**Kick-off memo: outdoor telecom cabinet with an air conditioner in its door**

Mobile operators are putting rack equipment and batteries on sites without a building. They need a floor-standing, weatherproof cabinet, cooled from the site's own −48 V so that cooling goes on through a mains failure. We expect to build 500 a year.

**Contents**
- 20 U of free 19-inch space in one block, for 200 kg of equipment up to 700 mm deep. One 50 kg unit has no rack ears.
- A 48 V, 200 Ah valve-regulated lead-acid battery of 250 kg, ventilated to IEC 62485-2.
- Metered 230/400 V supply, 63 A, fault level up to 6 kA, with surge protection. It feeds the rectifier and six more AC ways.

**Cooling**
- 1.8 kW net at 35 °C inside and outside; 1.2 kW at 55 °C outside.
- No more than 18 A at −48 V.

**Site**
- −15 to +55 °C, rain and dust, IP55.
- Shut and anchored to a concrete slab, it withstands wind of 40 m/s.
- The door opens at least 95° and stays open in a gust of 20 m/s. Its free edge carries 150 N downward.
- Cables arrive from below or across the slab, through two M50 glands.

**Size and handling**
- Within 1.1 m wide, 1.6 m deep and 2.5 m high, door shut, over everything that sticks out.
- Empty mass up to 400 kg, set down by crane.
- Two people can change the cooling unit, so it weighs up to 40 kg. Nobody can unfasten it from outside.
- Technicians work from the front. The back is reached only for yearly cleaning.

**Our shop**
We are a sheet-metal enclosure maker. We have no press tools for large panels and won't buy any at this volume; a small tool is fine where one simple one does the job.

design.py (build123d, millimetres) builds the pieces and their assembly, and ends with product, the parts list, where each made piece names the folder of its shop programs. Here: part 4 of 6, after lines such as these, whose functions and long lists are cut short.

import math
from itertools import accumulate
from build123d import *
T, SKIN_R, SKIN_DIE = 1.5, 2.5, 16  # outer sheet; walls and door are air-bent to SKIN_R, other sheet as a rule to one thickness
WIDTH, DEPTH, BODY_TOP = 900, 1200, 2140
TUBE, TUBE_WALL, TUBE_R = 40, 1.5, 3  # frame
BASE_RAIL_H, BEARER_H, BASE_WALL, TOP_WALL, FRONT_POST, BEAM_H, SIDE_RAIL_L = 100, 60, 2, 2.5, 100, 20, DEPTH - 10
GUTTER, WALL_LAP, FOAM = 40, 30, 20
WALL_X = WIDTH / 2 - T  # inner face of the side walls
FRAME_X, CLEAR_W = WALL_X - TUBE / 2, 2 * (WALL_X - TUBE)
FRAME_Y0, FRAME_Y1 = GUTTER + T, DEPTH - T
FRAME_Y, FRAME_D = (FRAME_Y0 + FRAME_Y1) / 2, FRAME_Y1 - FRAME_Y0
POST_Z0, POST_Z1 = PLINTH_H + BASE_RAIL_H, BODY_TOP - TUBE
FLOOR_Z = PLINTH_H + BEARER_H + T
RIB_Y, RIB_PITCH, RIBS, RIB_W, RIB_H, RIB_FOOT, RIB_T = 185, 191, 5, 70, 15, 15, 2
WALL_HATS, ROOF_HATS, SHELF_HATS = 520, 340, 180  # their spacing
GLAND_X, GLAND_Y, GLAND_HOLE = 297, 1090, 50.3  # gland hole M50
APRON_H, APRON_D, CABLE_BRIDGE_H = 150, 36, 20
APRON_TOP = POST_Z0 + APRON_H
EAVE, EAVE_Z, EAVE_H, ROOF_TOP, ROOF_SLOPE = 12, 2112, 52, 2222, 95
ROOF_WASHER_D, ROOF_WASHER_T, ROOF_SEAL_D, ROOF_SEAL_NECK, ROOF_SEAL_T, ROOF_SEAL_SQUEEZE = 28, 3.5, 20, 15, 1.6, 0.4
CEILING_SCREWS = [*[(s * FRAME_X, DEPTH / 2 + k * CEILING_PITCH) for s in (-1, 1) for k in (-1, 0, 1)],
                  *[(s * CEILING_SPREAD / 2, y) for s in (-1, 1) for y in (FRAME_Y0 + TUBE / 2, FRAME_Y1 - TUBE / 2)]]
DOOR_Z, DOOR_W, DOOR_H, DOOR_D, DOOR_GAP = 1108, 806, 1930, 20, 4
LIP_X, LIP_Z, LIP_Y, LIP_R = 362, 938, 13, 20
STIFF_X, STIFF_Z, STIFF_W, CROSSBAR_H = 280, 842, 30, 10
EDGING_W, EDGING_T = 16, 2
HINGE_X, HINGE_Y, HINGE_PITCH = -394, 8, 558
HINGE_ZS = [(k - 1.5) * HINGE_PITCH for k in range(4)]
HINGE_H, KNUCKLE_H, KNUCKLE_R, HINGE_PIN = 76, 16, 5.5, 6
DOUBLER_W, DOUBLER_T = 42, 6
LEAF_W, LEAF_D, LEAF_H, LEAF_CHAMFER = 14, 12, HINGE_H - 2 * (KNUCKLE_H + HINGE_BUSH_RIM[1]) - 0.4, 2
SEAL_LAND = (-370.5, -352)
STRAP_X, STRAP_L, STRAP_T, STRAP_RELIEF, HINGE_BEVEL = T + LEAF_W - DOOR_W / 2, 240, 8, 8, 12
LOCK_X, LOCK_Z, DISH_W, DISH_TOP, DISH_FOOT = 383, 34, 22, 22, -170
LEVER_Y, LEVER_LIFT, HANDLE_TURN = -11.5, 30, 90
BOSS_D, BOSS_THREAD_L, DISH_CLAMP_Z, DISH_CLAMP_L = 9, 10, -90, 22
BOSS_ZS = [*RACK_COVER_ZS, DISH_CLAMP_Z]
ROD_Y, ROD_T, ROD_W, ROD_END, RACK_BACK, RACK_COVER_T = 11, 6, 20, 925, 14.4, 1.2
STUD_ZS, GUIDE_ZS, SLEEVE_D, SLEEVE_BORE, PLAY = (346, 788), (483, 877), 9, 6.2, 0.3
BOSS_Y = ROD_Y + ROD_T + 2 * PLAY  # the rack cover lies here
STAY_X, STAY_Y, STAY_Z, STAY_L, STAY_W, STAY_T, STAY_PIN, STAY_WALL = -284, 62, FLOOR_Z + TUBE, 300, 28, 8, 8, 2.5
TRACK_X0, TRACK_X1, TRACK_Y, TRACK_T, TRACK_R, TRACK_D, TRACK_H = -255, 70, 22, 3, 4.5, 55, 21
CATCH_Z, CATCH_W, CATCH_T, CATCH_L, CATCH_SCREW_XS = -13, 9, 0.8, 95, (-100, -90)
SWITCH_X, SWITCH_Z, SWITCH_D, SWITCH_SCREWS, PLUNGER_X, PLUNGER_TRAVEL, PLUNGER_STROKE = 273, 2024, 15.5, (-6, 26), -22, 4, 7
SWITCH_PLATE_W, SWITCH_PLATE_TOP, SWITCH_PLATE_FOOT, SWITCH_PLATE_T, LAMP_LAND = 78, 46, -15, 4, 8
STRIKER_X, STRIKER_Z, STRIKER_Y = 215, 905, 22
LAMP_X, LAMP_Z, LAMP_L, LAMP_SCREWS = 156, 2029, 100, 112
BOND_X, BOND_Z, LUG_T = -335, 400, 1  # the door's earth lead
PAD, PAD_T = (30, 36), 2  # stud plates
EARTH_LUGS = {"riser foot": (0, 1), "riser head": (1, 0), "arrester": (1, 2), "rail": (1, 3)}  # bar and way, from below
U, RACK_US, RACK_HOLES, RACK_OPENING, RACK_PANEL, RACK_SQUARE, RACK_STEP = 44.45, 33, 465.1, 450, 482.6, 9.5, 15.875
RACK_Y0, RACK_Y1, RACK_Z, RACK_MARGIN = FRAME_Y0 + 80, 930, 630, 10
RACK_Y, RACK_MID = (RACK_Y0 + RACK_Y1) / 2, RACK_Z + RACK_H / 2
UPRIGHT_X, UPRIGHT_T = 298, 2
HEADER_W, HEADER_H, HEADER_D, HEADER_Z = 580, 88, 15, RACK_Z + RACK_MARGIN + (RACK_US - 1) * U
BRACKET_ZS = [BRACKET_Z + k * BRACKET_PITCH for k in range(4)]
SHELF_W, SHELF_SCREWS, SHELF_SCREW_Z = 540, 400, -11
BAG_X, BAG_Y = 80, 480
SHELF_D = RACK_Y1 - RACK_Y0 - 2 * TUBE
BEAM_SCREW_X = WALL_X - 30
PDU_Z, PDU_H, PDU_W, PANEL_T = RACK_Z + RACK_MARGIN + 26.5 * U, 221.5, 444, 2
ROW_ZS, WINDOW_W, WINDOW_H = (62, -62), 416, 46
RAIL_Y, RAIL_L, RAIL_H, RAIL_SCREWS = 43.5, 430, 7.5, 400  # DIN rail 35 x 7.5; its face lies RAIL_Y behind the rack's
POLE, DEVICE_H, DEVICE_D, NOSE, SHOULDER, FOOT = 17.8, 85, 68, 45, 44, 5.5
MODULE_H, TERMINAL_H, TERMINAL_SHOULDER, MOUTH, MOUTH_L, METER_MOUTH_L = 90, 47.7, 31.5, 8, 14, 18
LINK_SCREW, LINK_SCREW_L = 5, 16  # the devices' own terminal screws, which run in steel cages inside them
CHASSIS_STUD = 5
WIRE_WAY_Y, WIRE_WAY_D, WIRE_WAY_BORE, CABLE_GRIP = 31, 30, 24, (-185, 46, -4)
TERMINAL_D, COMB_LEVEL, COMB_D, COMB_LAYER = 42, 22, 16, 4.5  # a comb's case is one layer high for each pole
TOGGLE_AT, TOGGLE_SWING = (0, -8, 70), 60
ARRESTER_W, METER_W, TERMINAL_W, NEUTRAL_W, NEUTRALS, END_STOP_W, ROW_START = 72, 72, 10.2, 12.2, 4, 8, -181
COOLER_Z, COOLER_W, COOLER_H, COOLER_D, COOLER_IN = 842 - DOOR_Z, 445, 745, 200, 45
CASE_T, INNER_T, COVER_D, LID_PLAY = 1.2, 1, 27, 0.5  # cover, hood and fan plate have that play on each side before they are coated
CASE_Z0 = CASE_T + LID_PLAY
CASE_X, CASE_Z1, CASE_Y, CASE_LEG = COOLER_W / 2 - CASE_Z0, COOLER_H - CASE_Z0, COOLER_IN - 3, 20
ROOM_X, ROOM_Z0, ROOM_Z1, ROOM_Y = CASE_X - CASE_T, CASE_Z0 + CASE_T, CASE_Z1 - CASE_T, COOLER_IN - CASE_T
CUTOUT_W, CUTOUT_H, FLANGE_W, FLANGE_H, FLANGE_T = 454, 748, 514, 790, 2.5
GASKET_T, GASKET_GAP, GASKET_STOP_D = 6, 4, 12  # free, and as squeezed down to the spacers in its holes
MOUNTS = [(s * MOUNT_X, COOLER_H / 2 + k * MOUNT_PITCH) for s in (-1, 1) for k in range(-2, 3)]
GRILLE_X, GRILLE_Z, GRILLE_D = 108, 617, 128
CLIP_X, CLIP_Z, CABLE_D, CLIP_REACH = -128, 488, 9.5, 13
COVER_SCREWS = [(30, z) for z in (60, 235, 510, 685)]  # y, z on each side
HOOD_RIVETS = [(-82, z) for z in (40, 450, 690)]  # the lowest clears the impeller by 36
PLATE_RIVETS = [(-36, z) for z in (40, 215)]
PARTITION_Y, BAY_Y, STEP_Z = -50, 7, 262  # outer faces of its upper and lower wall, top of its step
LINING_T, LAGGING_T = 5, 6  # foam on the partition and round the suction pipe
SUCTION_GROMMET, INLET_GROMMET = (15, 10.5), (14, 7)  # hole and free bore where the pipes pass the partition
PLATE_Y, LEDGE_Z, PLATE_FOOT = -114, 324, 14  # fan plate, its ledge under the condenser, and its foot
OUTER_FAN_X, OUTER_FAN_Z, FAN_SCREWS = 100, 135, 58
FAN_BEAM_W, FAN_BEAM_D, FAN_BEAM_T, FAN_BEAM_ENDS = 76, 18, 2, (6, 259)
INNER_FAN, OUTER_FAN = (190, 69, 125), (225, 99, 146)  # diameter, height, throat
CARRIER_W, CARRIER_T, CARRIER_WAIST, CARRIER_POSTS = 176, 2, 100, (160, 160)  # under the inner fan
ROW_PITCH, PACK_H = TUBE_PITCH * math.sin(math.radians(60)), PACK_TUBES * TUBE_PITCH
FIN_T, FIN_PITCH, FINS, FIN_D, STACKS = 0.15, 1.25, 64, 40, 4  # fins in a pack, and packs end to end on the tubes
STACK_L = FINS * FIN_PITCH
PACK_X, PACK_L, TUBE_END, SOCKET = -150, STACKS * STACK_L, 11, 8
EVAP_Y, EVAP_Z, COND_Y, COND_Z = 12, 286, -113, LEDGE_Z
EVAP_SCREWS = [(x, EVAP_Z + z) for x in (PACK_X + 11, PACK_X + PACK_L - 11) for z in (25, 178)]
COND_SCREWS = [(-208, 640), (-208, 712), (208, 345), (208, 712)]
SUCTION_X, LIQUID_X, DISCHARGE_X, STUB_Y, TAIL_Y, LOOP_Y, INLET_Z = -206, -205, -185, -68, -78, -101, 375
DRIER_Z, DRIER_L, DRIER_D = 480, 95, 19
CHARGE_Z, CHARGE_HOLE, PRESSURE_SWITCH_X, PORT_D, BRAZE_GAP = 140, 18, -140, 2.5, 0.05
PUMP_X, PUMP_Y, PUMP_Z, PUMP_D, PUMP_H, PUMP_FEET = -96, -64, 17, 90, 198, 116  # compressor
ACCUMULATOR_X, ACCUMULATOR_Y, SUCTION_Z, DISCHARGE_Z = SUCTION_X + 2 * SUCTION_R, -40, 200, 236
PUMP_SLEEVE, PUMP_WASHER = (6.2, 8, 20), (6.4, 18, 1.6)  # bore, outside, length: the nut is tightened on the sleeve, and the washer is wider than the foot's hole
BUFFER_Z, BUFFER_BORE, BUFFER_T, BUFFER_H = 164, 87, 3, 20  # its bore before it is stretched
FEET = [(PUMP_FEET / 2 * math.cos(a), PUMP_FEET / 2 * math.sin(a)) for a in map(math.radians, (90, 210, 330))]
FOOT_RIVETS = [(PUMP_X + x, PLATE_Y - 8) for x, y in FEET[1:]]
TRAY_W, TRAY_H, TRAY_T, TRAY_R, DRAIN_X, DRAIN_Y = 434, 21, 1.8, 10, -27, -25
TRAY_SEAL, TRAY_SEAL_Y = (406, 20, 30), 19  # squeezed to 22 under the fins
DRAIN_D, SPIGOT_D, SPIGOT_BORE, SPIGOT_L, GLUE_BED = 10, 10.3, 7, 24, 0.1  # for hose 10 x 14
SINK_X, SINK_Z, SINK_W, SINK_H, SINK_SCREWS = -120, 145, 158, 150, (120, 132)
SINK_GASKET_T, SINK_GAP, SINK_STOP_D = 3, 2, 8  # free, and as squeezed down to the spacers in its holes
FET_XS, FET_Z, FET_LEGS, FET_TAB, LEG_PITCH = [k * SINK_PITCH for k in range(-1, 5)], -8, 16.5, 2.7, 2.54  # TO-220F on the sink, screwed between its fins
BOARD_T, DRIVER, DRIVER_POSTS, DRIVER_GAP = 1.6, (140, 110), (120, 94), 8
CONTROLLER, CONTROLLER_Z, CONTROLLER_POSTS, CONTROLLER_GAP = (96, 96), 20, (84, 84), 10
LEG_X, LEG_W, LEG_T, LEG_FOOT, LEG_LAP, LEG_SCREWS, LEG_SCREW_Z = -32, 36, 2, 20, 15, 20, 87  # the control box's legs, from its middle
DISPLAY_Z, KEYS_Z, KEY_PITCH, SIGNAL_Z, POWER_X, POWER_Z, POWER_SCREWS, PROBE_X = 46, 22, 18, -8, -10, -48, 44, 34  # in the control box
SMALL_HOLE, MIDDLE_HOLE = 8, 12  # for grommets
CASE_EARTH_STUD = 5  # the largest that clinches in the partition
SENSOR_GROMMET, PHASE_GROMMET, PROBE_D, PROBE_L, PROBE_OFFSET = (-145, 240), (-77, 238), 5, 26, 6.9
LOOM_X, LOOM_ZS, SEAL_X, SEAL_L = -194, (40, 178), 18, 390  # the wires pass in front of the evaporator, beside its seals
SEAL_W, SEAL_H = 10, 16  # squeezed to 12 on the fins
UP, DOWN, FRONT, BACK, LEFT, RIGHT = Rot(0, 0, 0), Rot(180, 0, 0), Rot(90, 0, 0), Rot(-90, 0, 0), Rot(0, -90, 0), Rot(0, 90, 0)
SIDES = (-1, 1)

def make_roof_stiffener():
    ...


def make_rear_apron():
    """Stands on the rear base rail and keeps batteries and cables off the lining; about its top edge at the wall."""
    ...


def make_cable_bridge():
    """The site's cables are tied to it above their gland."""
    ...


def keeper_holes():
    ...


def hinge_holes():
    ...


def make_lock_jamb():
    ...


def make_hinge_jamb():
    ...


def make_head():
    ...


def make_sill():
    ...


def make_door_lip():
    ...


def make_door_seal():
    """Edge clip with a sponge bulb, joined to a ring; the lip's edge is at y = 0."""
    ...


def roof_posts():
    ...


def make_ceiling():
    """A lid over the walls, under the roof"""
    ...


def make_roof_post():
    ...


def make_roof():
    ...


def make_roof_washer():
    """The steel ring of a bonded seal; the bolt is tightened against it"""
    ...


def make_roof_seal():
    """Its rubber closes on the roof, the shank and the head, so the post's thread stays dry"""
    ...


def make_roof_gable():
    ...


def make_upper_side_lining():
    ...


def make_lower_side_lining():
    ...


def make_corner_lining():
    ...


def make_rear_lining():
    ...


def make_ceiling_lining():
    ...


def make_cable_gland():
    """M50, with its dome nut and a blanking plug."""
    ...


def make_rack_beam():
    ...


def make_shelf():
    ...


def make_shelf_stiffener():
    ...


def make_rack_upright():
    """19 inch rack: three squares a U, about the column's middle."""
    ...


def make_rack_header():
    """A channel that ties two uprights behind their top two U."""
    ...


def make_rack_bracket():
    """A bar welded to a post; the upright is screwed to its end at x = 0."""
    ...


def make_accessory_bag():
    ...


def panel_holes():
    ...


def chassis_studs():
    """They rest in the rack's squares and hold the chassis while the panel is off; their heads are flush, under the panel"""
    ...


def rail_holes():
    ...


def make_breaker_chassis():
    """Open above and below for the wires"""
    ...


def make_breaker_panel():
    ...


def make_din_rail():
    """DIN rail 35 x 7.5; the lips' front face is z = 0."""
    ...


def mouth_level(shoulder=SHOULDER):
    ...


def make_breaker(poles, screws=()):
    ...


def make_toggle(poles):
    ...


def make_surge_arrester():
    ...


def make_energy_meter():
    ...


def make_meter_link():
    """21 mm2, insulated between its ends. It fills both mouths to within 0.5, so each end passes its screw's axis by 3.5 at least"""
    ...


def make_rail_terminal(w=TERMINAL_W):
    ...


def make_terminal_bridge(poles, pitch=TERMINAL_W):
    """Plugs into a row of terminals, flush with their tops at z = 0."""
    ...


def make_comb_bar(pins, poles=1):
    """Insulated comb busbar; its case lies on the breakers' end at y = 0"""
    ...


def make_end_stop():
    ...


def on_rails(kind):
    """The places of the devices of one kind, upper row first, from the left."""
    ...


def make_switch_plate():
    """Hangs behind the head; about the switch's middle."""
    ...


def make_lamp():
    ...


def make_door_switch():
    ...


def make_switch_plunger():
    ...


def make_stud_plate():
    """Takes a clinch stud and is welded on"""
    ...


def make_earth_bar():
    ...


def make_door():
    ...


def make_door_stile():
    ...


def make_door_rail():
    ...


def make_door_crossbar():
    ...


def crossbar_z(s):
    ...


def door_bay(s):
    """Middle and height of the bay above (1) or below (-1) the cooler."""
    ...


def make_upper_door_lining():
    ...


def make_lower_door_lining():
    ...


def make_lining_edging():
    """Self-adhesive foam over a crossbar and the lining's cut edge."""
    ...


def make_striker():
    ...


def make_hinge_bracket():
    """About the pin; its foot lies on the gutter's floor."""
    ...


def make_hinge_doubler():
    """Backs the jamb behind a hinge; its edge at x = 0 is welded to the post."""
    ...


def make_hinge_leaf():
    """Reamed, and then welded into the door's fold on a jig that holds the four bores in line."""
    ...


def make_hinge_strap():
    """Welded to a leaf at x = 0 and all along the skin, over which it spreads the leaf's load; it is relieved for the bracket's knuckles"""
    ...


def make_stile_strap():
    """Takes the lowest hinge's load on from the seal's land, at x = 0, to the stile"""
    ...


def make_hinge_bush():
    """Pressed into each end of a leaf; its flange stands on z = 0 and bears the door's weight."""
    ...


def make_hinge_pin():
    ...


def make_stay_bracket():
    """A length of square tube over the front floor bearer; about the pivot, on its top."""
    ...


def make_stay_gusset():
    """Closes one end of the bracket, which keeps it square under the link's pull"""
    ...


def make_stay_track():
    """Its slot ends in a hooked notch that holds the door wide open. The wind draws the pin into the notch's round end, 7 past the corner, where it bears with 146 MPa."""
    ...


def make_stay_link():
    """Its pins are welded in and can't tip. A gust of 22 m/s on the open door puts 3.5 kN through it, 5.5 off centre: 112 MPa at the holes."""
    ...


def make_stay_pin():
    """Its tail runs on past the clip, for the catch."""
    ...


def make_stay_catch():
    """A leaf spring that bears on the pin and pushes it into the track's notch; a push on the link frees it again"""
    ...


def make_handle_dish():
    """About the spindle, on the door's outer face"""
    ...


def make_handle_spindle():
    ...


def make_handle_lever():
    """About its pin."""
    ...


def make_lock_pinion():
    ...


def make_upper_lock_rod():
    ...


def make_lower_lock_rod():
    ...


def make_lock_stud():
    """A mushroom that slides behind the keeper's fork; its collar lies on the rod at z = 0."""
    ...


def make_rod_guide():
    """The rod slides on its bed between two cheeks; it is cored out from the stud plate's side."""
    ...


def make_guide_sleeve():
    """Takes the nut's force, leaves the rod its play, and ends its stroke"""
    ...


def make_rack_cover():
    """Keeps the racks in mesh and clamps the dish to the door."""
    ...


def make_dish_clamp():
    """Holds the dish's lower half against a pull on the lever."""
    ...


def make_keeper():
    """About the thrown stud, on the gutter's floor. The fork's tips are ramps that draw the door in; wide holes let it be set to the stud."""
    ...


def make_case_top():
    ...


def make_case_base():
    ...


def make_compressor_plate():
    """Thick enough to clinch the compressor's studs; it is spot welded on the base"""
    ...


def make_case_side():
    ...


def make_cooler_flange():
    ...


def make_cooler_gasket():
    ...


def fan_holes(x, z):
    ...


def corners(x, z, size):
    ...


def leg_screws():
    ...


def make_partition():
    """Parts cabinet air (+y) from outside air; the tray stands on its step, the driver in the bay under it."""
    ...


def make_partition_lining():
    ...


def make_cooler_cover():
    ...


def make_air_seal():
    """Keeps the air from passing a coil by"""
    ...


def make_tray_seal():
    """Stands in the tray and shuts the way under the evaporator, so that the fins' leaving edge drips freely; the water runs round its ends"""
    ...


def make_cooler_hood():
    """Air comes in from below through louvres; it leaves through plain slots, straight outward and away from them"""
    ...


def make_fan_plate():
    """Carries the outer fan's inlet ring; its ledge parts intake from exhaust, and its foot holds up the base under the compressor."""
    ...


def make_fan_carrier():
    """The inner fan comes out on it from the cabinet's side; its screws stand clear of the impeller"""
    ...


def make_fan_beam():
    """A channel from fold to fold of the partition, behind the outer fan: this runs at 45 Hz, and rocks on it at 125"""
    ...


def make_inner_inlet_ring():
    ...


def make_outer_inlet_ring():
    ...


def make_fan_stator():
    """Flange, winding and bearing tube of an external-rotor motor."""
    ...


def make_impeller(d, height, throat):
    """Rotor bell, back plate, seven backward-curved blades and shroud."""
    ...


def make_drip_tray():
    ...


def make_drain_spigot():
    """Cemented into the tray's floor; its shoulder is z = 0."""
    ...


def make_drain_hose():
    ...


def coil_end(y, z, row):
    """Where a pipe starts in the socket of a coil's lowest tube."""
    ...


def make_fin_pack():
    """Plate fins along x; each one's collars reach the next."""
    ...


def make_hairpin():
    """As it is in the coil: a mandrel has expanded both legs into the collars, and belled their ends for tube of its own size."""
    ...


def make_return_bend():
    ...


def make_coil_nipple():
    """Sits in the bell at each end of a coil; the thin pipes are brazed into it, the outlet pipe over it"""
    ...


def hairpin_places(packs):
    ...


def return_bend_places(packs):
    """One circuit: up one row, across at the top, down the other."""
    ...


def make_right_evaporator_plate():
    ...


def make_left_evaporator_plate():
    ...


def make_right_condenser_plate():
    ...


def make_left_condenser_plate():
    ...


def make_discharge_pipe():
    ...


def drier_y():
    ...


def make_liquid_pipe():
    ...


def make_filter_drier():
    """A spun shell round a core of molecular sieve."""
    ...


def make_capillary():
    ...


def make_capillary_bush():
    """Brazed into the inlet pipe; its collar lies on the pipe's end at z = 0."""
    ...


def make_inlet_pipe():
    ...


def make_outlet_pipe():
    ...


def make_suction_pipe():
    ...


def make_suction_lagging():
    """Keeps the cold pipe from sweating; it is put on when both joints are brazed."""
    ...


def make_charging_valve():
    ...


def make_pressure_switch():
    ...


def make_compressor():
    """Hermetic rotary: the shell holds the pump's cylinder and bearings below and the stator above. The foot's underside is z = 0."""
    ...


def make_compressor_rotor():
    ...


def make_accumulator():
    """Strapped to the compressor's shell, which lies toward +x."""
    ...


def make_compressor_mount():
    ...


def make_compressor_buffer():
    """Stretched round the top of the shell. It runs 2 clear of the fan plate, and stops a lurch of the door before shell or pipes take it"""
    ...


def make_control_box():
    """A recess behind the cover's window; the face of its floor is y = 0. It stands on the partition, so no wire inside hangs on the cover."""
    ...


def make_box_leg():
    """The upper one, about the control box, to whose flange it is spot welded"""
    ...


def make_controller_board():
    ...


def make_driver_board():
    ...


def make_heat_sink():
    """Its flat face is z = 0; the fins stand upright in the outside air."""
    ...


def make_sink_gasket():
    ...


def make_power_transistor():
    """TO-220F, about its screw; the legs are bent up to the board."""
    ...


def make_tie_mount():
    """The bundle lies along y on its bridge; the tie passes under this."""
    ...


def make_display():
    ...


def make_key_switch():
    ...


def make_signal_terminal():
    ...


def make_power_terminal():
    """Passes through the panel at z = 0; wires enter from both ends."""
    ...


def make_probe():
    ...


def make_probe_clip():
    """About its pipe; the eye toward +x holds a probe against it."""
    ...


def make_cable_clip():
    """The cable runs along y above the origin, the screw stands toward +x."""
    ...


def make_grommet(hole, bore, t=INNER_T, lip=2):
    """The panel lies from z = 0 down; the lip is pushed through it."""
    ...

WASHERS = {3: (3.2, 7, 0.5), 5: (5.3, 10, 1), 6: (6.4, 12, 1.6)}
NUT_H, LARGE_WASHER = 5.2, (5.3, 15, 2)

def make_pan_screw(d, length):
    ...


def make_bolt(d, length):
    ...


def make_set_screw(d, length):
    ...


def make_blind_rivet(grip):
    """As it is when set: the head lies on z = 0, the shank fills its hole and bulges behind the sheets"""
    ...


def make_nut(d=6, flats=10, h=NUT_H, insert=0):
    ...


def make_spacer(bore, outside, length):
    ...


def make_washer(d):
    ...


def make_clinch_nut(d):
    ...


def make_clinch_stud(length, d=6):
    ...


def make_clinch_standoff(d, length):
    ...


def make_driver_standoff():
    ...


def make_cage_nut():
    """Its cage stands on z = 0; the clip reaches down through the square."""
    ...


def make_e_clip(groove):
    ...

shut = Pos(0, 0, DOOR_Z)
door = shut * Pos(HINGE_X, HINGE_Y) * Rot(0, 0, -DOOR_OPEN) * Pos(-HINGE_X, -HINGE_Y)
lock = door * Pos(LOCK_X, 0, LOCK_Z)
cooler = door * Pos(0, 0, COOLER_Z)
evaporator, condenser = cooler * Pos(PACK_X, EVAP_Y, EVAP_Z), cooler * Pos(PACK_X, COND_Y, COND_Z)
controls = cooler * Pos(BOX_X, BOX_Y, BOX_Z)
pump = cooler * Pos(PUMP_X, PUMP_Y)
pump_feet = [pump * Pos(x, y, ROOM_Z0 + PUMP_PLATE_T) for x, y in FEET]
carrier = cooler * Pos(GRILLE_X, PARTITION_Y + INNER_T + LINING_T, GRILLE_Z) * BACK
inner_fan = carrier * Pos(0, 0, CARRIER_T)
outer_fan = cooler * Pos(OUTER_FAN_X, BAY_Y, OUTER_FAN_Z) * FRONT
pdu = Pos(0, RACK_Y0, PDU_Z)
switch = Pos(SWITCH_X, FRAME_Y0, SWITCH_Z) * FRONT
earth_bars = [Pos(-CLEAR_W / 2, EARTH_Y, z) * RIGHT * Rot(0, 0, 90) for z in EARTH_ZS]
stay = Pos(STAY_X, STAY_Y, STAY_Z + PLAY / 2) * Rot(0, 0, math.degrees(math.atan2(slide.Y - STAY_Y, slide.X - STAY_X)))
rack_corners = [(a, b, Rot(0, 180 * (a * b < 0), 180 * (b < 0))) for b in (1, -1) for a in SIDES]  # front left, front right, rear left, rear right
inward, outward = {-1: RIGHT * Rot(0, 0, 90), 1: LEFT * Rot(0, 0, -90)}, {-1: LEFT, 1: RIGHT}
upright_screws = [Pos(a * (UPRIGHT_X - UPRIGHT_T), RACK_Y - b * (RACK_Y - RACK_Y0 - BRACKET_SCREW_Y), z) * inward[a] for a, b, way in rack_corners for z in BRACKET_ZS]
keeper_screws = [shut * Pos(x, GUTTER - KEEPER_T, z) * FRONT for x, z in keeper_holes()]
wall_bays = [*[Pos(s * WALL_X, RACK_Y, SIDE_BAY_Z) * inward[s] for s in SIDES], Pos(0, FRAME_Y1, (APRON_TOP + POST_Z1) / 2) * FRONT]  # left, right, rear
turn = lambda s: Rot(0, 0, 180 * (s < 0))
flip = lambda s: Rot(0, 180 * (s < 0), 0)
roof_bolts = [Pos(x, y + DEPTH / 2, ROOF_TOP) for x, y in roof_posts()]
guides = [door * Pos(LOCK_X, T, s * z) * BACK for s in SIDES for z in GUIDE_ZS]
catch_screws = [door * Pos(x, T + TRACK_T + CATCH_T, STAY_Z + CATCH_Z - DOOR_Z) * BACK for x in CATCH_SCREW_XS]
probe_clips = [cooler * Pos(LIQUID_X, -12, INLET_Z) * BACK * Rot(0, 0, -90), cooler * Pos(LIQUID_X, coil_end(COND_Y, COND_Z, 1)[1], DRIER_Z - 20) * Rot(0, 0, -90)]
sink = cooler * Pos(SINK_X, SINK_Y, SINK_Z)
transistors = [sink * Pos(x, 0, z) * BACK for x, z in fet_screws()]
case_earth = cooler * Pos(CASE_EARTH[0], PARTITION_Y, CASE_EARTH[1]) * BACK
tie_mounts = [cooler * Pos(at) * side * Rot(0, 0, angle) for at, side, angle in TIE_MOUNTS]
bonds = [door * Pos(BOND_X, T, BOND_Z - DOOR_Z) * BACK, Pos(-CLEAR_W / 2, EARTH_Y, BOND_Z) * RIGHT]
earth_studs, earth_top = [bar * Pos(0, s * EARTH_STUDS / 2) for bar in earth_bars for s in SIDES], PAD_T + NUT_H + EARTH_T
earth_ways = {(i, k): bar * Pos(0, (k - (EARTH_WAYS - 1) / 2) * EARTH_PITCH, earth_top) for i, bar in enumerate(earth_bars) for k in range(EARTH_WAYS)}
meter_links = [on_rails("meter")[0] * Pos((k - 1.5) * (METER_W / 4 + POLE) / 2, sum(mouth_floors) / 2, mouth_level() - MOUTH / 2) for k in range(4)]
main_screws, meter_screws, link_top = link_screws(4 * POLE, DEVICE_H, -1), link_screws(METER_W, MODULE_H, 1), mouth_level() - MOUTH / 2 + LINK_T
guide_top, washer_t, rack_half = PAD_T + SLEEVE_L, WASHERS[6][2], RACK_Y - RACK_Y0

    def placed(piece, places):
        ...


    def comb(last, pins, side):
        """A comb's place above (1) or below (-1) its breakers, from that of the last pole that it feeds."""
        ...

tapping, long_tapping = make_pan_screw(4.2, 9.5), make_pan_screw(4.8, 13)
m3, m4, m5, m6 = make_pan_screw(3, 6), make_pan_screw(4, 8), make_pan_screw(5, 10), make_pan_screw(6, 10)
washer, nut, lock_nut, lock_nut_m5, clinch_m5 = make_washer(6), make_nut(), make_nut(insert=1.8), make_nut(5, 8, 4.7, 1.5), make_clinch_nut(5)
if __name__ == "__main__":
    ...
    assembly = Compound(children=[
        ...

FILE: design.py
        Pos(0, FRAME_Y1, APRON_TOP) * make_rear_apron(),  # Rear apron-1
        *placed(make_cable_bridge(), [Pos(s * GLAND_X, FRAME_Y1 - APRON_D, APRON_TOP - APRON_H / 2) * FRONT * Rot(0, 0, 90) for s in SIDES]),  # Cable bridge
        shut * make_hinge_jamb(),  # Hinge jamb-1
        shut * make_lock_jamb(),  # Lock jamb-1
        shut * LEFT * make_head(),  # Head-1
        shut * RIGHT * make_sill(),  # Sill-1
        *placed(make_door_lip(), [shut * Pos(0, LIP_Y) * flip(s) for s in SIDES]),  # Door lip
        shut * Pos(0, LIP_Y) * make_door_seal(),  # Door seal-1
        Pos(0, DEPTH / 2, BODY_TOP) * make_ceiling(),  # Ceiling-1
        *placed(m5, [Pos(x, y, BODY_TOP + T) for x, y in CEILING_SCREWS]),  # Ceiling screw
        *placed(make_roof_post(), [Pos(x, y + DEPTH / 2, ROOF_TOP - T) for x, y in roof_posts()]),  # Roof post
        Pos(0, DEPTH / 2, EAVE_Z) * make_roof(),  # Roof-1
        *placed(make_roof_gable(), [Pos(s * (WIDTH / 2 + EAVE - T / 2), DEPTH / 2, EAVE_Z) for s in SIDES]),  # Roof gable
        *placed(make_roof_stiffener(), [Pos(0, (DEPTH + s * ROOF_HATS) / 2, ROOF_TOP - T) * DOWN for s in SIDES]),  # Roof stiffener
        *placed(make_roof_washer(), roof_bolts),  # Roof washer
        *placed(make_roof_seal(), roof_bolts),  # Roof seal
        *placed(make_bolt(12, 25), [place * Pos(0, 0, ROOF_WASHER_T) for place in roof_bolts]),  # Roof bolt
        *placed(make_upper_side_lining(), [wall * Pos(0, 0, RIB_H) for wall in wall_bays[:2]]),  # Upper side lining
        *placed(make_lower_side_lining(), [Pos(s * WALL_X, RACK_Y, (POST_Z0 + RACK_Z) / 2 - BEAM_H) * inward[s] for s in SIDES]),  # Lower side lining
        *placed(make_corner_lining(), [Pos(s * WALL_X, (RACK_Y1 + FRAME_Y1) / 2, (POST_Z0 + POST_Z1) / 2) * inward[s] for s in SIDES]),  # Corner lining
        wall_bays[2] * Pos(0, 0, RIB_H) * make_rear_lining(),  # Rear lining-1
        Pos(0, FRAME_Y, BODY_TOP - FOAM) * make_ceiling_lining(),  # Ceiling lining-1
        *placed(make_cable_gland(), [Pos(s * GLAND_X, GLAND_Y, FLOOR_Z) for s in SIDES]),  # Cable gland
        *placed(make_nut(50, 60, 10), [Pos(s * GLAND_X, GLAND_Y, FLOOR_Z - T) * DOWN for s in SIDES]),  # Gland nut

        *placed(make_rack_beam(), [Pos(0, RACK_Y + s * (SHELF_D + TUBE) / 2, RACK_Z - BEAM_H / 2) * turn(-s) for s in SIDES]),  # Rack beam
        *placed(long_tapping, [Pos(x, y, RACK_Z - BEAM_H + TUBE_WALL) for x, y in corners(0, RACK_Y, (2 * BEAM_SCREW_X, SHELF_D + TUBE))]),  # Beam screw
        Pos(0, RACK_Y, RACK_Z) * make_shelf(),  # Shelf-1
        *placed(make_shelf_stiffener(), [Pos(s * SHELF_HATS / 2, RACK_Y, RACK_Z - T) * DOWN * Rot(0, 0, 90) for s in SIDES]),  # Shelf stiffener
        Pos(BAG_X, BAG_Y, RACK_Z) * make_accessory_bag(),  # Accessory bag-1
        *placed(long_tapping, [Pos(x, y, RACK_Z + SHELF_SCREW_Z) * (BACK if y < RACK_Y else FRONT) for x, y in corners(0, RACK_Y, (SHELF_SCREWS, SHELF_D - 2 * T))]),  # Shelf screw
        *placed(make_rack_upright(), [Pos(a * RACK_HOLES / 2, RACK_Y - b * rack_half, RACK_MID) * way for a, b, way in rack_corners]),  # Rack upright
        *placed(make_rack_header(), [Pos(0, RACK_Y + s * (rack_half - UPRIGHT_T), HEADER_Z) * turn(-s) for s in SIDES]),  # Rack header
        *placed(make_rack_bracket(), [Pos(a * UPRIGHT_X, RACK_Y - b * rack_half, z) * way for a, b, way in rack_corners for z in BRACKET_ZS]),  # Rack bracket
        *placed(make_pan_screw(6, 12), upright_screws),  # Upright screw

        pdu * make_breaker_chassis(),  # Breaker chassis-1
        *placed(make_clinch_stud(15, CHASSIS_STUD), [pdu * Pos(x, -T, z) * BACK for x, z in chassis_studs()]),  # Chassis stud
        *placed(make_spacer(*LARGE_WASHER), [pdu * Pos(x, UPRIGHT_T, z) * BACK for x, z in chassis_studs()]),  # Chassis washer
        *placed(lock_nut_m5, [pdu * Pos(x, UPRIGHT_T + LARGE_WASHER[2], z) * BACK for x, z in chassis_studs()]),  # Chassis nut
        pdu * Pos(0, -T) * FRONT * make_breaker_panel(),  # Breaker panel-1
        *placed(make_cage_nut(), [pdu * Pos(x, UPRIGHT_T, z) * BACK for x, z in panel_holes()]),  # Cage nut
        *placed(make_pan_screw(6, 16), [pdu * Pos(x, -T - PANEL_T, z) * FRONT for x, z in panel_holes()]),  # Panel screw
        *placed(make_din_rail(), [pdu * Pos(0, RAIL_Y, z) * FRONT for z in ROW_ZS]),  # DIN rail
        *placed(clinch_m5, [pdu * Pos(x, RAIL_Y + RAIL_H + T, z) * BACK for x, z in rail_holes()]),  # Rail nut
        *placed(make_pan_screw(5, 8), [pdu * Pos(x, RAIL_Y + RAIL_H - 1, z) * FRONT for x, z in rail_holes()]),  # Rail screw
        *placed(make_end_stop(), on_rails("stop")),  # End stop
        *placed(make_surge_arrester(), on_rails("arrester")),  # Surge arrester
        *placed(make_breaker(4, main_screws), on_rails(4)),  # Main breaker
        *placed(make_toggle(4), [place * Pos(TOGGLE_AT) for place in on_rails(4)]),  # Main toggle
        *placed(make_breaker(3), on_rails(3)),  # Rectifier breaker
        *placed(make_toggle(3), [place * Pos(TOGGLE_AT) for place in on_rails(3)]),  # Rectifier toggle
        *placed(make_breaker(2), on_rails(2)),  # Two-pole breaker
        *placed(make_toggle(2), [place * Pos(TOGGLE_AT) for place in on_rails(2)]),  # Two-pole toggle
        *placed(make_breaker(1), on_rails(1)),  # AC breaker
        *placed(make_toggle(1), [place * Pos(TOGGLE_AT) for place in on_rails(1)]),  # AC toggle
        *placed(make_breaker(1), on_rails("dc")),  # DC breaker
        *placed(make_toggle(1), [place * Pos(TOGGLE_AT) for place in on_rails("dc")]),  # DC toggle
        *placed(make_breaker(1), on_rails("lamp")),  # Lamp breaker
        *placed(make_toggle(1), [place * Pos(TOGGLE_AT) for place in on_rails("lamp")]),  # Lamp toggle
        *placed(make_breaker(1), on_rails("battery")),  # Battery breaker
        *placed(make_toggle(1), [place * Pos(TOGGLE_AT) for place in on_rails("battery")]),  # Battery toggle
        *placed(make_energy_meter(), on_rails("meter")),  # Energy meter
        *placed(make_meter_link(), meter_links),  # Meter link
        *placed(make_set_screw(LINK_SCREW, LINK_SCREW_L), [on_rails(4)[0] * Pos(x, y, link_top + LINK_SCREW_L) for x, y in main_screws]),  # Breaker screw
        *placed(make_set_screw(LINK_SCREW, LINK_SCREW_L), [on_rails("meter")[0] * Pos(x, y, link_top + LINK_SCREW_L) for x, y in meter_screws]),  # Meter screw
        *placed(make_rail_terminal(NEUTRAL_W), on_rails("blue")),  # Neutral terminal
        *placed(make_rail_terminal(), on_rails("grey")),  # DC terminal
        *placed(make_rail_terminal(), on_rails("earth")),  # Earth terminal
        on_rails("blue")[0] * Pos((NEUTRALS - 1) * NEUTRAL_W / 2, 0, TERMINAL_D + FOOT) * make_terminal_bridge(NEUTRALS, NEUTRAL_W),  # Neutral bridge-1
        *placed(make_terminal_bridge(3), [place * Pos(0, 0, TERMINAL_D + FOOT) for place in on_rails("grey")[1::3]]),  # DC bridge
        comb(on_rails("battery")[0], 4, -1) * make_comb_bar(4),  # Comb bar-1
        comb(on_rails(2)[0] * Pos(POLE / 2, 0), 9, 1) * make_comb_bar(9, 4),  # Main comb-1
        comb(on_rails(1)[-1], 6, 1) * make_comb_bar(6, 3),  # Outlet comb-1
        pdu * Pos(-PDU_W / 2, WIRE_WAY_Y) * LEFT * make_grommet(WIRE_WAY_D, WIRE_WAY_BORE, T),  # Chassis grommet-1
        switch * Pos(0, 0, -SWITCH_PLATE_T) * make_switch_plate(),  # Switch plate-1
        switch * make_door_switch(),  # Door switch-1
        switch * Pos(PLUNGER_X, 0, FRAME_Y0 - STRIKER_Y + PLUNGER_TRAVEL) * make_switch_plunger(),  # Switch plunger-1
        *placed(make_pan_screw(4, 20), [switch * Pos(x, 0, SWITCH_D) for x in SWITCH_SCREWS]),  # Switch screw
        Pos(LAMP_X, FRAME_Y0, LAMP_Z) * FRONT * make_lamp(),  # Lamp-1
        *placed(m4, [Pos(LAMP_X + s * LAMP_SCREWS / 2, FRAME_Y0 - 3, LAMP_Z) * FRONT for s in SIDES]),  # Lamp screw
        *placed(make_clinch_stud(25), earth_studs),  # Earth bar stud
        *placed(nut, [place * Pos(0, 0, z) for z in (PAD_T, earth_top) for place in earth_studs]),  # Earth bar nut
        *placed(make_earth_bar(), [bar * Pos(0, 0, PAD_T + NUT_H) for bar in earth_bars]),  # Earth bar
        *placed(m6, [place * Pos(0, 0, LUG_T * (key in EARTH_LUGS.values())) for key, place in earth_ways.items()]),  # Earth screw

        *placed(make_keeper(), [shut * Pos(LOCK_X, GUTTER, s * z) * flip(s) for s in SIDES for z in STUD_ZS]),  # Keeper
        *placed(clinch_m5, [shut * Pos(x, FRAME_Y0, z) * BACK for x, z in keeper_holes()]),  # Keeper nut
        *placed(make_washer(5), keeper_screws),  # Keeper washer
        *placed(m5, [place * Pos(0, 0, WASHERS[5][2]) for place in keeper_screws]),  # Keeper screw
        *placed(make_hinge_bracket(), [shut * Pos(HINGE_X, HINGE_Y, z) for z in HINGE_ZS]),  # Hinge bracket
        *placed(make_hinge_doubler(), [shut * Pos(-CLEAR_W / 2, FRAME_Y0, z) * BACK for z in HINGE_ZS]),  # Hinge doubler

        *placed(make_pan_screw(5, 16), [shut * Pos(x, FRAME_Y0 + DOUBLER_T, z) * BACK for x, z in hinge_holes()]),  # Hinge screw
        *placed(make_hinge_pin(), [shut * Pos(HINGE_X, HINGE_Y, z + HINGE_H / 2) for z in HINGE_ZS]),  # Hinge pin
        *placed(make_e_clip(5), [shut * Pos(HINGE_X, HINGE_Y, z - HINGE_H / 2 - 0.9) * Rot(0, 0, 180) for z in HINGE_ZS]),  # Hinge clip
        Pos(STAY_X, STAY_Y, STAY_Z) * make_stay_bracket(),  # Stay bracket-1
        Pos(STAY_X - TUBE / 2, STAY_Y, STAY_Z - TUBE / 2) * LEFT * make_stay_gusset(),  # Stay gusset-1
        stay * make_stay_link(),  # Stay link-1
        *placed(make_stay_pin(), [stay * Pos(x, 0, STAY_T) for x in (0, STAY_L)]),  # Stay pin
        *placed(make_e_clip(6), [stay * Pos(x, 0, -TRACK_T - PLAY - 0.7) * Rot(0, 0, a) for x, a in ((0, 180 - stay.orientation.Z), (STAY_L, -90))]),  # Stay clip

        door * make_door(),  # Door-1
        *placed(make_door_stile(), [door * Pos(s * (STIFF_X + STIFF_W / 2), T + FOAM / 2) for s in SIDES]),  # Door stile
        *placed(make_door_rail(), [door * Pos(0, T + FOAM / 2, s * (STIFF_Z + STIFF_W / 2)) for s in SIDES]),  # Door rail
        *placed(make_door_crossbar(), [door * Pos(0, T + FOAM / 2, crossbar_z(s)) for s in SIDES]),  # Door crossbar
        door * Pos(0, T, door_bay(1)[0]) * BACK * make_upper_door_lining(),  # Upper door lining-1
        door * Pos(0, T, door_bay(-1)[0]) * BACK * make_lower_door_lining(),  # Lower door lining-1
        *placed(make_lining_edging(), [door * Pos(0, T + FOAM, crossbar_z(s) + s * (EDGING_W - CROSSBAR_H) / 2) * BACK for s in SIDES]),  # Lining edging
        door * Pos(STRIKER_X, 0, STRIKER_Z) * make_striker(),  # Striker-1
        *placed(make_hinge_leaf(), [door * Pos(HINGE_X, HINGE_Y, z) for z in HINGE_ZS]),  # Hinge leaf
        *placed(make_hinge_strap(), [door * Pos(STRAP_X, T, z) * BACK for z in HINGE_ZS]),  # Hinge strap
        door * Pos(SEAL_LAND[1], T, HINGE_ZS[0]) * BACK * make_stile_strap(),  # Stile strap-1
        *placed(make_hinge_bush(), [door * Pos(HINGE_X, HINGE_Y, z + s * LEAF_H / 2) * flip(s) for s in SIDES for z in HINGE_ZS]),  # Hinge bush
        door * Pos(0, 0, STAY_Z - DOOR_Z) * make_stay_track(),  # Stay track-1
        door * Pos(0, 0, STAY_Z + CATCH_Z - DOOR_Z) * make_stay_catch(),  # Stay catch-1
        *placed(make_washer(3), catch_screws),  # Catch washer
        *placed(make_pan_screw(3, 4), [place * Pos(0, 0, WASHERS[3][2]) for place in catch_screws]),  # Catch screw
        *placed(make_stud_plate(), guides + bonds + earth_studs),  # Stud plate
        *placed(make_clinch_stud(15), bonds),  # Bond stud
        *placed(lock_nut, [place * Pos(0, 0, PAD_T + LUG_T) for place in bonds]),  # Bond nut
        lock * make_handle_dish(),  # Handle dish-1
        lock * make_handle_spindle(),  # Handle spindle-1
        lock * Pos(0, LEVER_Y) * make_handle_lever(),  # Handle lever-1
        lock * Pos(0, ROD_Y) * BACK * make_lock_pinion(),  # Lock pinion-1
        lock * Pos(0, ROD_Y + ROD_T) * FRONT * make_upper_lock_rod(),  # Upper lock rod-1
        lock * flip(-1) * Pos(0, ROD_Y + ROD_T) * FRONT * make_lower_lock_rod(),  # Lower lock rod-1
        *placed(make_lock_stud(), [door * Pos(LOCK_X, ROD_Y + ROD_T, s * z) * BACK for s in SIDES for z in STUD_ZS]),  # Lock stud
        lock * make_rack_cover(),  # Rack cover-1
        lock * Pos(0, 0, DISH_CLAMP_Z) * make_dish_clamp(),  # Dish clamp-1
        *placed(make_pan_screw(4, 10), [lock * Pos(0, BOSS_Y + RACK_COVER_T, z) * BACK for z in BOSS_ZS]),  # Lock screw
        *placed(make_clinch_stud(25), guides),  # Guide stud
        *placed(make_rod_guide(), [place * Pos(0, 0, PAD_T) for place in guides]),  # Rod guide
        *placed(make_guide_sleeve(), [place * Pos(0, 0, PAD_T) for place in guides]),  # Guide sleeve
        *placed(washer, [place * Pos(0, 0, guide_top) for place in guides]),  # Guide washer
        *placed(lock_nut, [place * Pos(0, 0, guide_top + washer_t) for place in guides]),  # Guide nut

        cooler * Pos(0, 0, CASE_Z0) * make_case_base(),  # Case base-1
        pump * Pos(0, 0, ROOM_Z0) * make_compressor_plate(),  # Compressor plate-1
        cooler * Pos(0, 0, CASE_Z1) * flip(-1) * make_case_top(),  # Case top-1
        *placed(make_case_side(), [cooler * Pos(s * (CASE_X - CASE_T / 2), 0) for s in SIDES]),  # Case side
        cooler * make_partition(),  # Partition-1
        cooler * Pos(OUTER_FAN_X, BAY_Y + INNER_T) * make_fan_beam(),  # Fan beam-1
        cooler * Pos(0, PARTITION_Y + INNER_T + LINING_T) * FRONT * make_partition_lining(),  # Partition lining-1
        cooler * Pos(0, -GASKET_GAP, COOLER_H / 2) * FRONT * make_cooler_flange(),  # Cooler flange-1
        cooler * Pos(0, 0, COOLER_H / 2) * FRONT * make_cooler_gasket(),  # Cooler gasket-1
        *placed(make_spacer(6.4, GASKET_STOP_D, GASKET_GAP), [cooler * Pos(x, 0, z) * FRONT for x, z in MOUNTS]),  # Flange spacer
        *placed(make_clinch_nut(6), [cooler * Pos(x, -GASKET_GAP - FLANGE_T, z) * FRONT for x, z in MOUNTS]),  # Flange nut
        *placed(washer, [cooler * Pos(x, T, z) * BACK for x, z in MOUNTS]),  # Cooler washer
        *placed(make_bolt(6, 16), [cooler * Pos(x, T + washer_t, z) * BACK for x, z in MOUNTS]),  # Cooler bolt
        cooler * make_cooler_cover(),  # Cooler cover-1
        *placed(tapping, [cooler * Pos(s * COOLER_W / 2, y, z) * outward[s] for s in SIDES for y, z in COVER_SCREWS]),  # Cover screw
        *placed(make_air_seal(), [cooler * Pos(SEAL_X, ROOM_Y, EVAP_Z + PACK_H - SEAL_W / 2) * FRONT, cooler * Pos(SEAL_X, COND_Y, ROOM_Z1) * DOWN]),  # Air seal
        cooler * Pos(GRILLE_X, ROOM_Y, GRILLE_Z) * FRONT * make_inner_inlet_ring(),  # Inner inlet ring-1
        cooler * make_cooler_hood(),  # Cooler hood-1
        *placed(make_blind_rivet(2 * CASE_T + LID_PLAY), [cooler * Pos(s * COOLER_W / 2, y, z) * outward[s] for s in SIDES for y, z in HOOD_RIVETS]),  # Hood rivet
        cooler * make_fan_plate(),  # Fan plate-1
        *placed(make_blind_rivet(CASE_T + LID_PLAY + INNER_T), [cooler * Pos(s * CASE_X, y, z) * outward[s] for s in SIDES for y, z in PLATE_RIVETS]),  # Plate rivet
        *placed(make_blind_rivet(CASE_T + INNER_T), [cooler * Pos(x, y, CASE_Z0) * DOWN for x, y in FOOT_RIVETS]),  # Base rivet
        cooler * Pos(OUTER_FAN_X, PLATE_Y, OUTER_FAN_Z) * BACK * make_outer_inlet_ring(),  # Outer inlet ring-1
        *placed(make_clinch_standoff(4, INNER_T + LINING_T), [carrier * Pos(x, y, -INNER_T - LINING_T) for x, y in corners(0, 0, CARRIER_POSTS)]),  # Carrier standoff
        carrier * make_fan_carrier(),  # Fan carrier-1
        *placed(make_pan_screw(4, 6), [inner_fan * Pos(x, y) for x, y in corners(0, 0, CARRIER_POSTS)]),  # Carrier screw
        inner_fan * make_fan_stator(),  # Inner fan motor-1
        inner_fan * make_impeller(*INNER_FAN),  # Inner impeller-1
        outer_fan * make_fan_stator(),  # Outer fan motor-1
        outer_fan * make_impeller(*OUTER_FAN),  # Outer impeller-1
        *placed(m4, [inner_fan * Pos(x, y, -CARRIER_T) * DOWN for x, y in fan_holes(0, 0)]),  # Fan screw
        *placed(make_pan_screw(4, 10), [outer_fan * Pos(x, y, -INNER_T - FAN_BEAM_T) * DOWN for x, y in fan_holes(0, 0)]),  # Outer fan screw
        cooler * Pos(0, 0, STEP_Z + GLUE_BED) * make_drip_tray(),  # Drip tray-1
        cooler * Pos(0, TRAY_SEAL_Y, STEP_Z + GLUE_BED + TRAY_T) * make_tray_seal(),  # Tray seal-1
        cooler * Pos(DRAIN_X, DRAIN_Y, STEP_Z) * make_drain_spigot(),  # Drain spigot-1
        cooler * Pos(DRAIN_X, DRAIN_Y) * make_drain_hose(),  # Drain hose-1

        *placed(make_fin_pack(), [tier * Pos(k * STACK_L, 0) for tier in (evaporator, condenser, condenser * Pos(0, 0, PACK_H)) for k in range(STACKS)]),  # Fin pack
        *placed(make_hairpin(), [coil * place for coil, packs in ((evaporator, 1), (condenser, 2)) for place in hairpin_places(packs)]),  # Hairpin
        *placed(make_return_bend(), [coil * place for coil, packs in ((evaporator, 1), (condenser, 2)) for place in return_bend_places(packs)]),  # Return bend
        *placed(make_coil_nipple(), [cooler * Pos(coil_end(y, z, row)) * LEFT for y, z in ((EVAP_Y, EVAP_Z), (COND_Y, COND_Z)) for row in SIDES]),  # Coil nipple
        evaporator * make_left_evaporator_plate(),  # Left evaporator plate-1
        evaporator * Pos(PACK_L, 0) * make_right_evaporator_plate(),  # Right evaporator plate-1
        condenser * make_left_condenser_plate(),  # Left condenser plate-1
        condenser * Pos(PACK_L, 0) * make_right_condenser_plate(),  # Right condenser plate-1
        *placed(tapping, [cooler * Pos(x, PARTITION_Y, z) * FRONT for x, z in EVAP_SCREWS]),  # Evaporator screw
        *placed(tapping, [cooler * Pos(x, PARTITION_Y - INNER_T, z) * FRONT for x, z in COND_SCREWS]),  # Condenser screw
        cooler * make_discharge_pipe(),  # Discharge pipe-1
        cooler * make_liquid_pipe(),  # Liquid pipe-1
        cooler * Pos(LIQUID_X, drier_y(), DRIER_Z) * make_filter_drier(),  # Filter drier-1
        cooler * make_capillary(),  # Capillary-1
        cooler * Pos(LIQUID_X, TAIL_Y, INLET_Z) * FRONT * make_capillary_bush(),  # Capillary bush-1
        cooler * make_inlet_pipe(),  # Inlet pipe-1
        cooler * make_outlet_pipe(),  # Outlet pipe-1
        cooler * make_suction_pipe(),  # Suction pipe-1
        cooler * make_suction_lagging(),  # Suction lagging-1
        cooler * Pos(ACCUMULATOR_X, LOOP_Y, CHARGE_Z) * FRONT * make_charging_valve(),  # Charging valve-1
        cooler * Pos(PRESSURE_SWITCH_X, LOOP_Y, DISCHARGE_Z) * Rot(0, 0, 90) * make_pressure_switch(),  # Pressure switch-1
        cooler * Pos(SUCTION_X, PARTITION_Y, coil_end(EVAP_Y, EVAP_Z, -1)[2]) * FRONT * make_grommet(*SUCTION_GROMMET, lip=1),  # Suction grommet-1
        cooler * Pos(LIQUID_X, PARTITION_Y, INLET_Z) * FRONT * make_grommet(*INLET_GROMMET, lip=1),  # Inlet grommet-1
        cooler * Pos(PHASE_GROMMET[0], BAY_Y, PHASE_GROMMET[1]) * FRONT * make_grommet(MIDDLE_HOLE, 8),  # Middle grommet-1
        pump * Pos(0, 0, PUMP_Z) * make_compressor(),  # Compressor-1
        pump * Pos(0, 0, PUMP_Z) * make_compressor_rotor(),  # Compressor rotor-1
        cooler * Pos(ACCUMULATOR_X, ACCUMULATOR_Y, PUMP_Z) * make_accumulator(),  # Accumulator-1
        *placed(make_clinch_stud(35), [pump * Pos(x, y, ROOM_Z0) for x, y in FEET]),  # Compressor stud
        *placed(make_compressor_mount(), pump_feet),  # Compressor mount
        *placed(make_spacer(*PUMP_SLEEVE), pump_feet),  # Mount sleeve
        *placed(make_spacer(*PUMP_WASHER), [foot * Pos(0, 0, PUMP_SLEEVE[2]) for foot in pump_feet]),  # Mount washer
        *placed(lock_nut, [foot * Pos(0, 0, PUMP_SLEEVE[2] + PUMP_WASHER[2]) for foot in pump_feet]),  # Mount nut
        pump * Pos(0, 0, PUMP_Z + BUFFER_Z) * make_compressor_buffer(),  # Compressor buffer-1

        sink * FRONT * make_heat_sink(),  # Heat sink-1
        sink * Pos(0, SINK_GAP) * FRONT * make_sink_gasket(),  # Sink gasket-1
        *placed(make_spacer(4.3, SINK_STOP_D, SINK_GAP), [sink * Pos(x, 0, z) * BACK for x, z in corners(0, 0, SINK_SCREWS)]),  # Sink spacer
        *placed(m4, [cooler * Pos(x, BAY_Y + INNER_T, z) * BACK for x, z in corners(SINK_X, SINK_Z, SINK_SCREWS)]),  # Sink screw
        *placed(make_driver_standoff(), [sink * Pos(x, 0, z) * BACK for x, z in corners(0, 0, DRIVER_POSTS)]),  # Driver standoff
        *placed(make_power_transistor(), transistors),  # Power transistor
        *placed(make_pan_screw(3, 8), [place * Pos(0, 0, FET_TAB) for place in transistors]),  # Transistor screw
        sink * Pos(0, DRIVER_GAP) * BACK * make_driver_board(),  # Driver board-1
        *placed(m3, [sink * Pos(x, DRIVER_GAP + BOARD_T, z) * BACK for x, z in corners(0, 0, DRIVER_POSTS)]),  # Driver screw
        case_earth * make_clinch_stud(15, CASE_EARTH_STUD),  # Case earth stud-1
        case_earth * Pos(0, 0, INNER_T + LUG_T) * lock_nut_m5,  # Case earth nut-1
        *placed(make_tie_mount(), tie_mounts),  # Tie mount
        controls * make_control_box(),  # Control box-1
        *placed(make_box_leg(), [controls * flip(s) for s in SIDES]),  # Box leg
        *placed(make_clinch_standoff(4, INNER_T + LINING_T), [cooler * Pos(x, PARTITION_Y, z) * BACK for x, z in leg_screws()]),  # Leg standoff
        *placed(m4, [cooler * Pos(x, PARTITION_Y + INNER_T + LINING_T + LEG_T, z) * BACK for x, z in leg_screws()]),  # Leg screw
        *placed(make_clinch_standoff(3, CONTROLLER_GAP), [controls * Pos(x, 0, z) * FRONT for x, z in corners(0, CONTROLLER_Z, CONTROLLER_POSTS)]),  # Controller standoff
        controls * Pos(0, -CONTROLLER_GAP - BOARD_T, CONTROLLER_Z) * BACK * make_controller_board(),  # Controller board-1
        *placed(m3, [controls * Pos(x, -CONTROLLER_GAP - BOARD_T, z) * FRONT for x, z in corners(0, CONTROLLER_Z, CONTROLLER_POSTS)]),  # Controller screw
        controls * Pos(0, -CONTROLLER_GAP, DISPLAY_Z) * BACK * make_display(),  # Display-1
        *placed(make_key_switch(), [controls * Pos(k * KEY_PITCH, -CONTROLLER_GAP, KEYS_Z) * BACK for k in (-1, 0, 1)]),  # Key switch
        controls * Pos(0, -CONTROLLER_GAP, SIGNAL_Z) * BACK * make_signal_terminal(),  # Signal terminal-1
        controls * Pos(POWER_X, 0, POWER_Z) * BACK * make_power_terminal(),  # Power terminal-1
        *placed(tapping, [controls * Pos(POWER_X + s * POWER_SCREWS / 2, 3, POWER_Z) * BACK for s in SIDES]),  # Terminal screw
        *placed(make_grommet(SMALL_HOLE, PROBE_D), [cooler * Pos(SENSOR_GROMMET[0], BAY_Y, SENSOR_GROMMET[1]) * FRONT, outer_fan]),  # Small grommet
        controls * Pos(PROBE_X, 0, POWER_Z) * BACK * make_grommet(SMALL_HOLE, PROBE_D - 1),  # Probe grommet-1
        controls * Pos(PROBE_X, 0, POWER_Z) * BACK * make_probe(),  # Air probe-1
        *placed(make_probe_clip(), probe_clips),  # Probe clip
        *placed(make_probe(), [place * Pos(PROBE_OFFSET, 0) for place in probe_clips]),  # Pipe probe
        cooler * Pos(CLIP_X, COOLER_IN, CLIP_Z) * BACK * make_cable_clip(),  # Cable clip-1
        cooler * Pos(CLIP_X + CLIP_REACH, COOLER_IN + 2.4, CLIP_Z) * BACK * tapping,  # Clip screw-1
    ])

    def n(name, first=1, last=None):
        """Copies' names: n("Post", 4) gives Post-1 to Post-4, n("Post", 3, 4) the last two."""
        return [f"{name}-{k}" for k in (range(first, last + 1) if last else range(1, first + 1))]

    def ones(*names):
        return [f"{name}-1" for name in names]

    def point(frame, x=0, y=0, z=0):
        return [round(v, 3) for v in (frame * Pos(x, y, z)).position]

    def way(frame, x, y, z):
        return [round(v, 6) for v in (frame * Pos(x, y, z)).position - frame.position]

    def made(material, finish, *names, **words):
        return {name: {"folder": name.lower().replace(" ", "_"), "material": material, "finish": finish, **words} for name in names}

    def bought(what, *names, **words):
        return {name: {"bought": what, **words} for name in names}

    def stainless(what, *names):
        return bought(f"{what} stainless", *names, material=STAINLESS, finish="stainless steel")

    def locked(what, *names):
        """For what shakes, turns or is wetted: the coating locks the thread and seals it."""
        return bought(f"{what} stainless with thread-locking coating", *names, material=STAINLESS, finish="stainless steel")

    def unit(what, *parts):
        return {name: {"bought": what, "material": material, "finish": finish, "grams": grams, **dict(*words)} for name, material, finish, grams, *words in parts}

    def threads(male, d, pitch, *ends):
        return {"threads": [{"male": male, "d": d, "pitch": pitch, "from": a, "to": b} for a, b in ends]}

    def joined(how, copies, to):
        """Each copy to one other, or to its like in a list."""
        return [[a, b, how] for a, b in zip(copies, [to] * len(copies) if isinstance(to, str) else to)]

    def put(copies, source=None, travel=60):
        step = {"put": [copies] if isinstance(copies, str) else copies}
        return {**step, "from": source, "travel": travel} if source else step

    def each(copies, source, travel=60):
        return [put(copy, source, travel) for copy in copies]

    def led(copies, *moves):
        return {**put(copies), "path": list(moves)}

    def group(name, *steps):
        return {"group": name, "steps": list(steps)}

    above, below, front, rear, left, right = [0, 0, 1], [0, 0, -1], [0, -1, 0], [0, 1, 0], [-1, 0, 0], [1, 0, 0]
    inside, outside, hinge_side, lock_side = way(door, 0, 1, 0), way(door, 0, -1, 0), way(door, -1, 0, 0), way(door, 1, 0, 0)
    GREY, SHEET, STEEL, STAINLESS, CASE = "#c9ccc8 paint", "galvanised steel DX51D", "mild steel S235", "stainless steel 304", "PA6-GF30 V0"
    fan_threads = threads(False, 4, 0.7, *[([x, y, 0], [x, y, 8]) for x, y in fan_holes(0, 0)])

    def terminal_threads(screws):
        return threads(False, LINK_SCREW, 0.8, *[([x, y, link_top + LINK_SCREW_L], [x, y, mouth_level() + MOUTH / 2]) for x, y in screws])

    def terminal_screw(name):
        return name, STEEL, "zinc steel", 2, threads(True, LINK_SCREW, 0.8, ([0, 0, 0], [0, 0, -LINK_SCREW_L]))
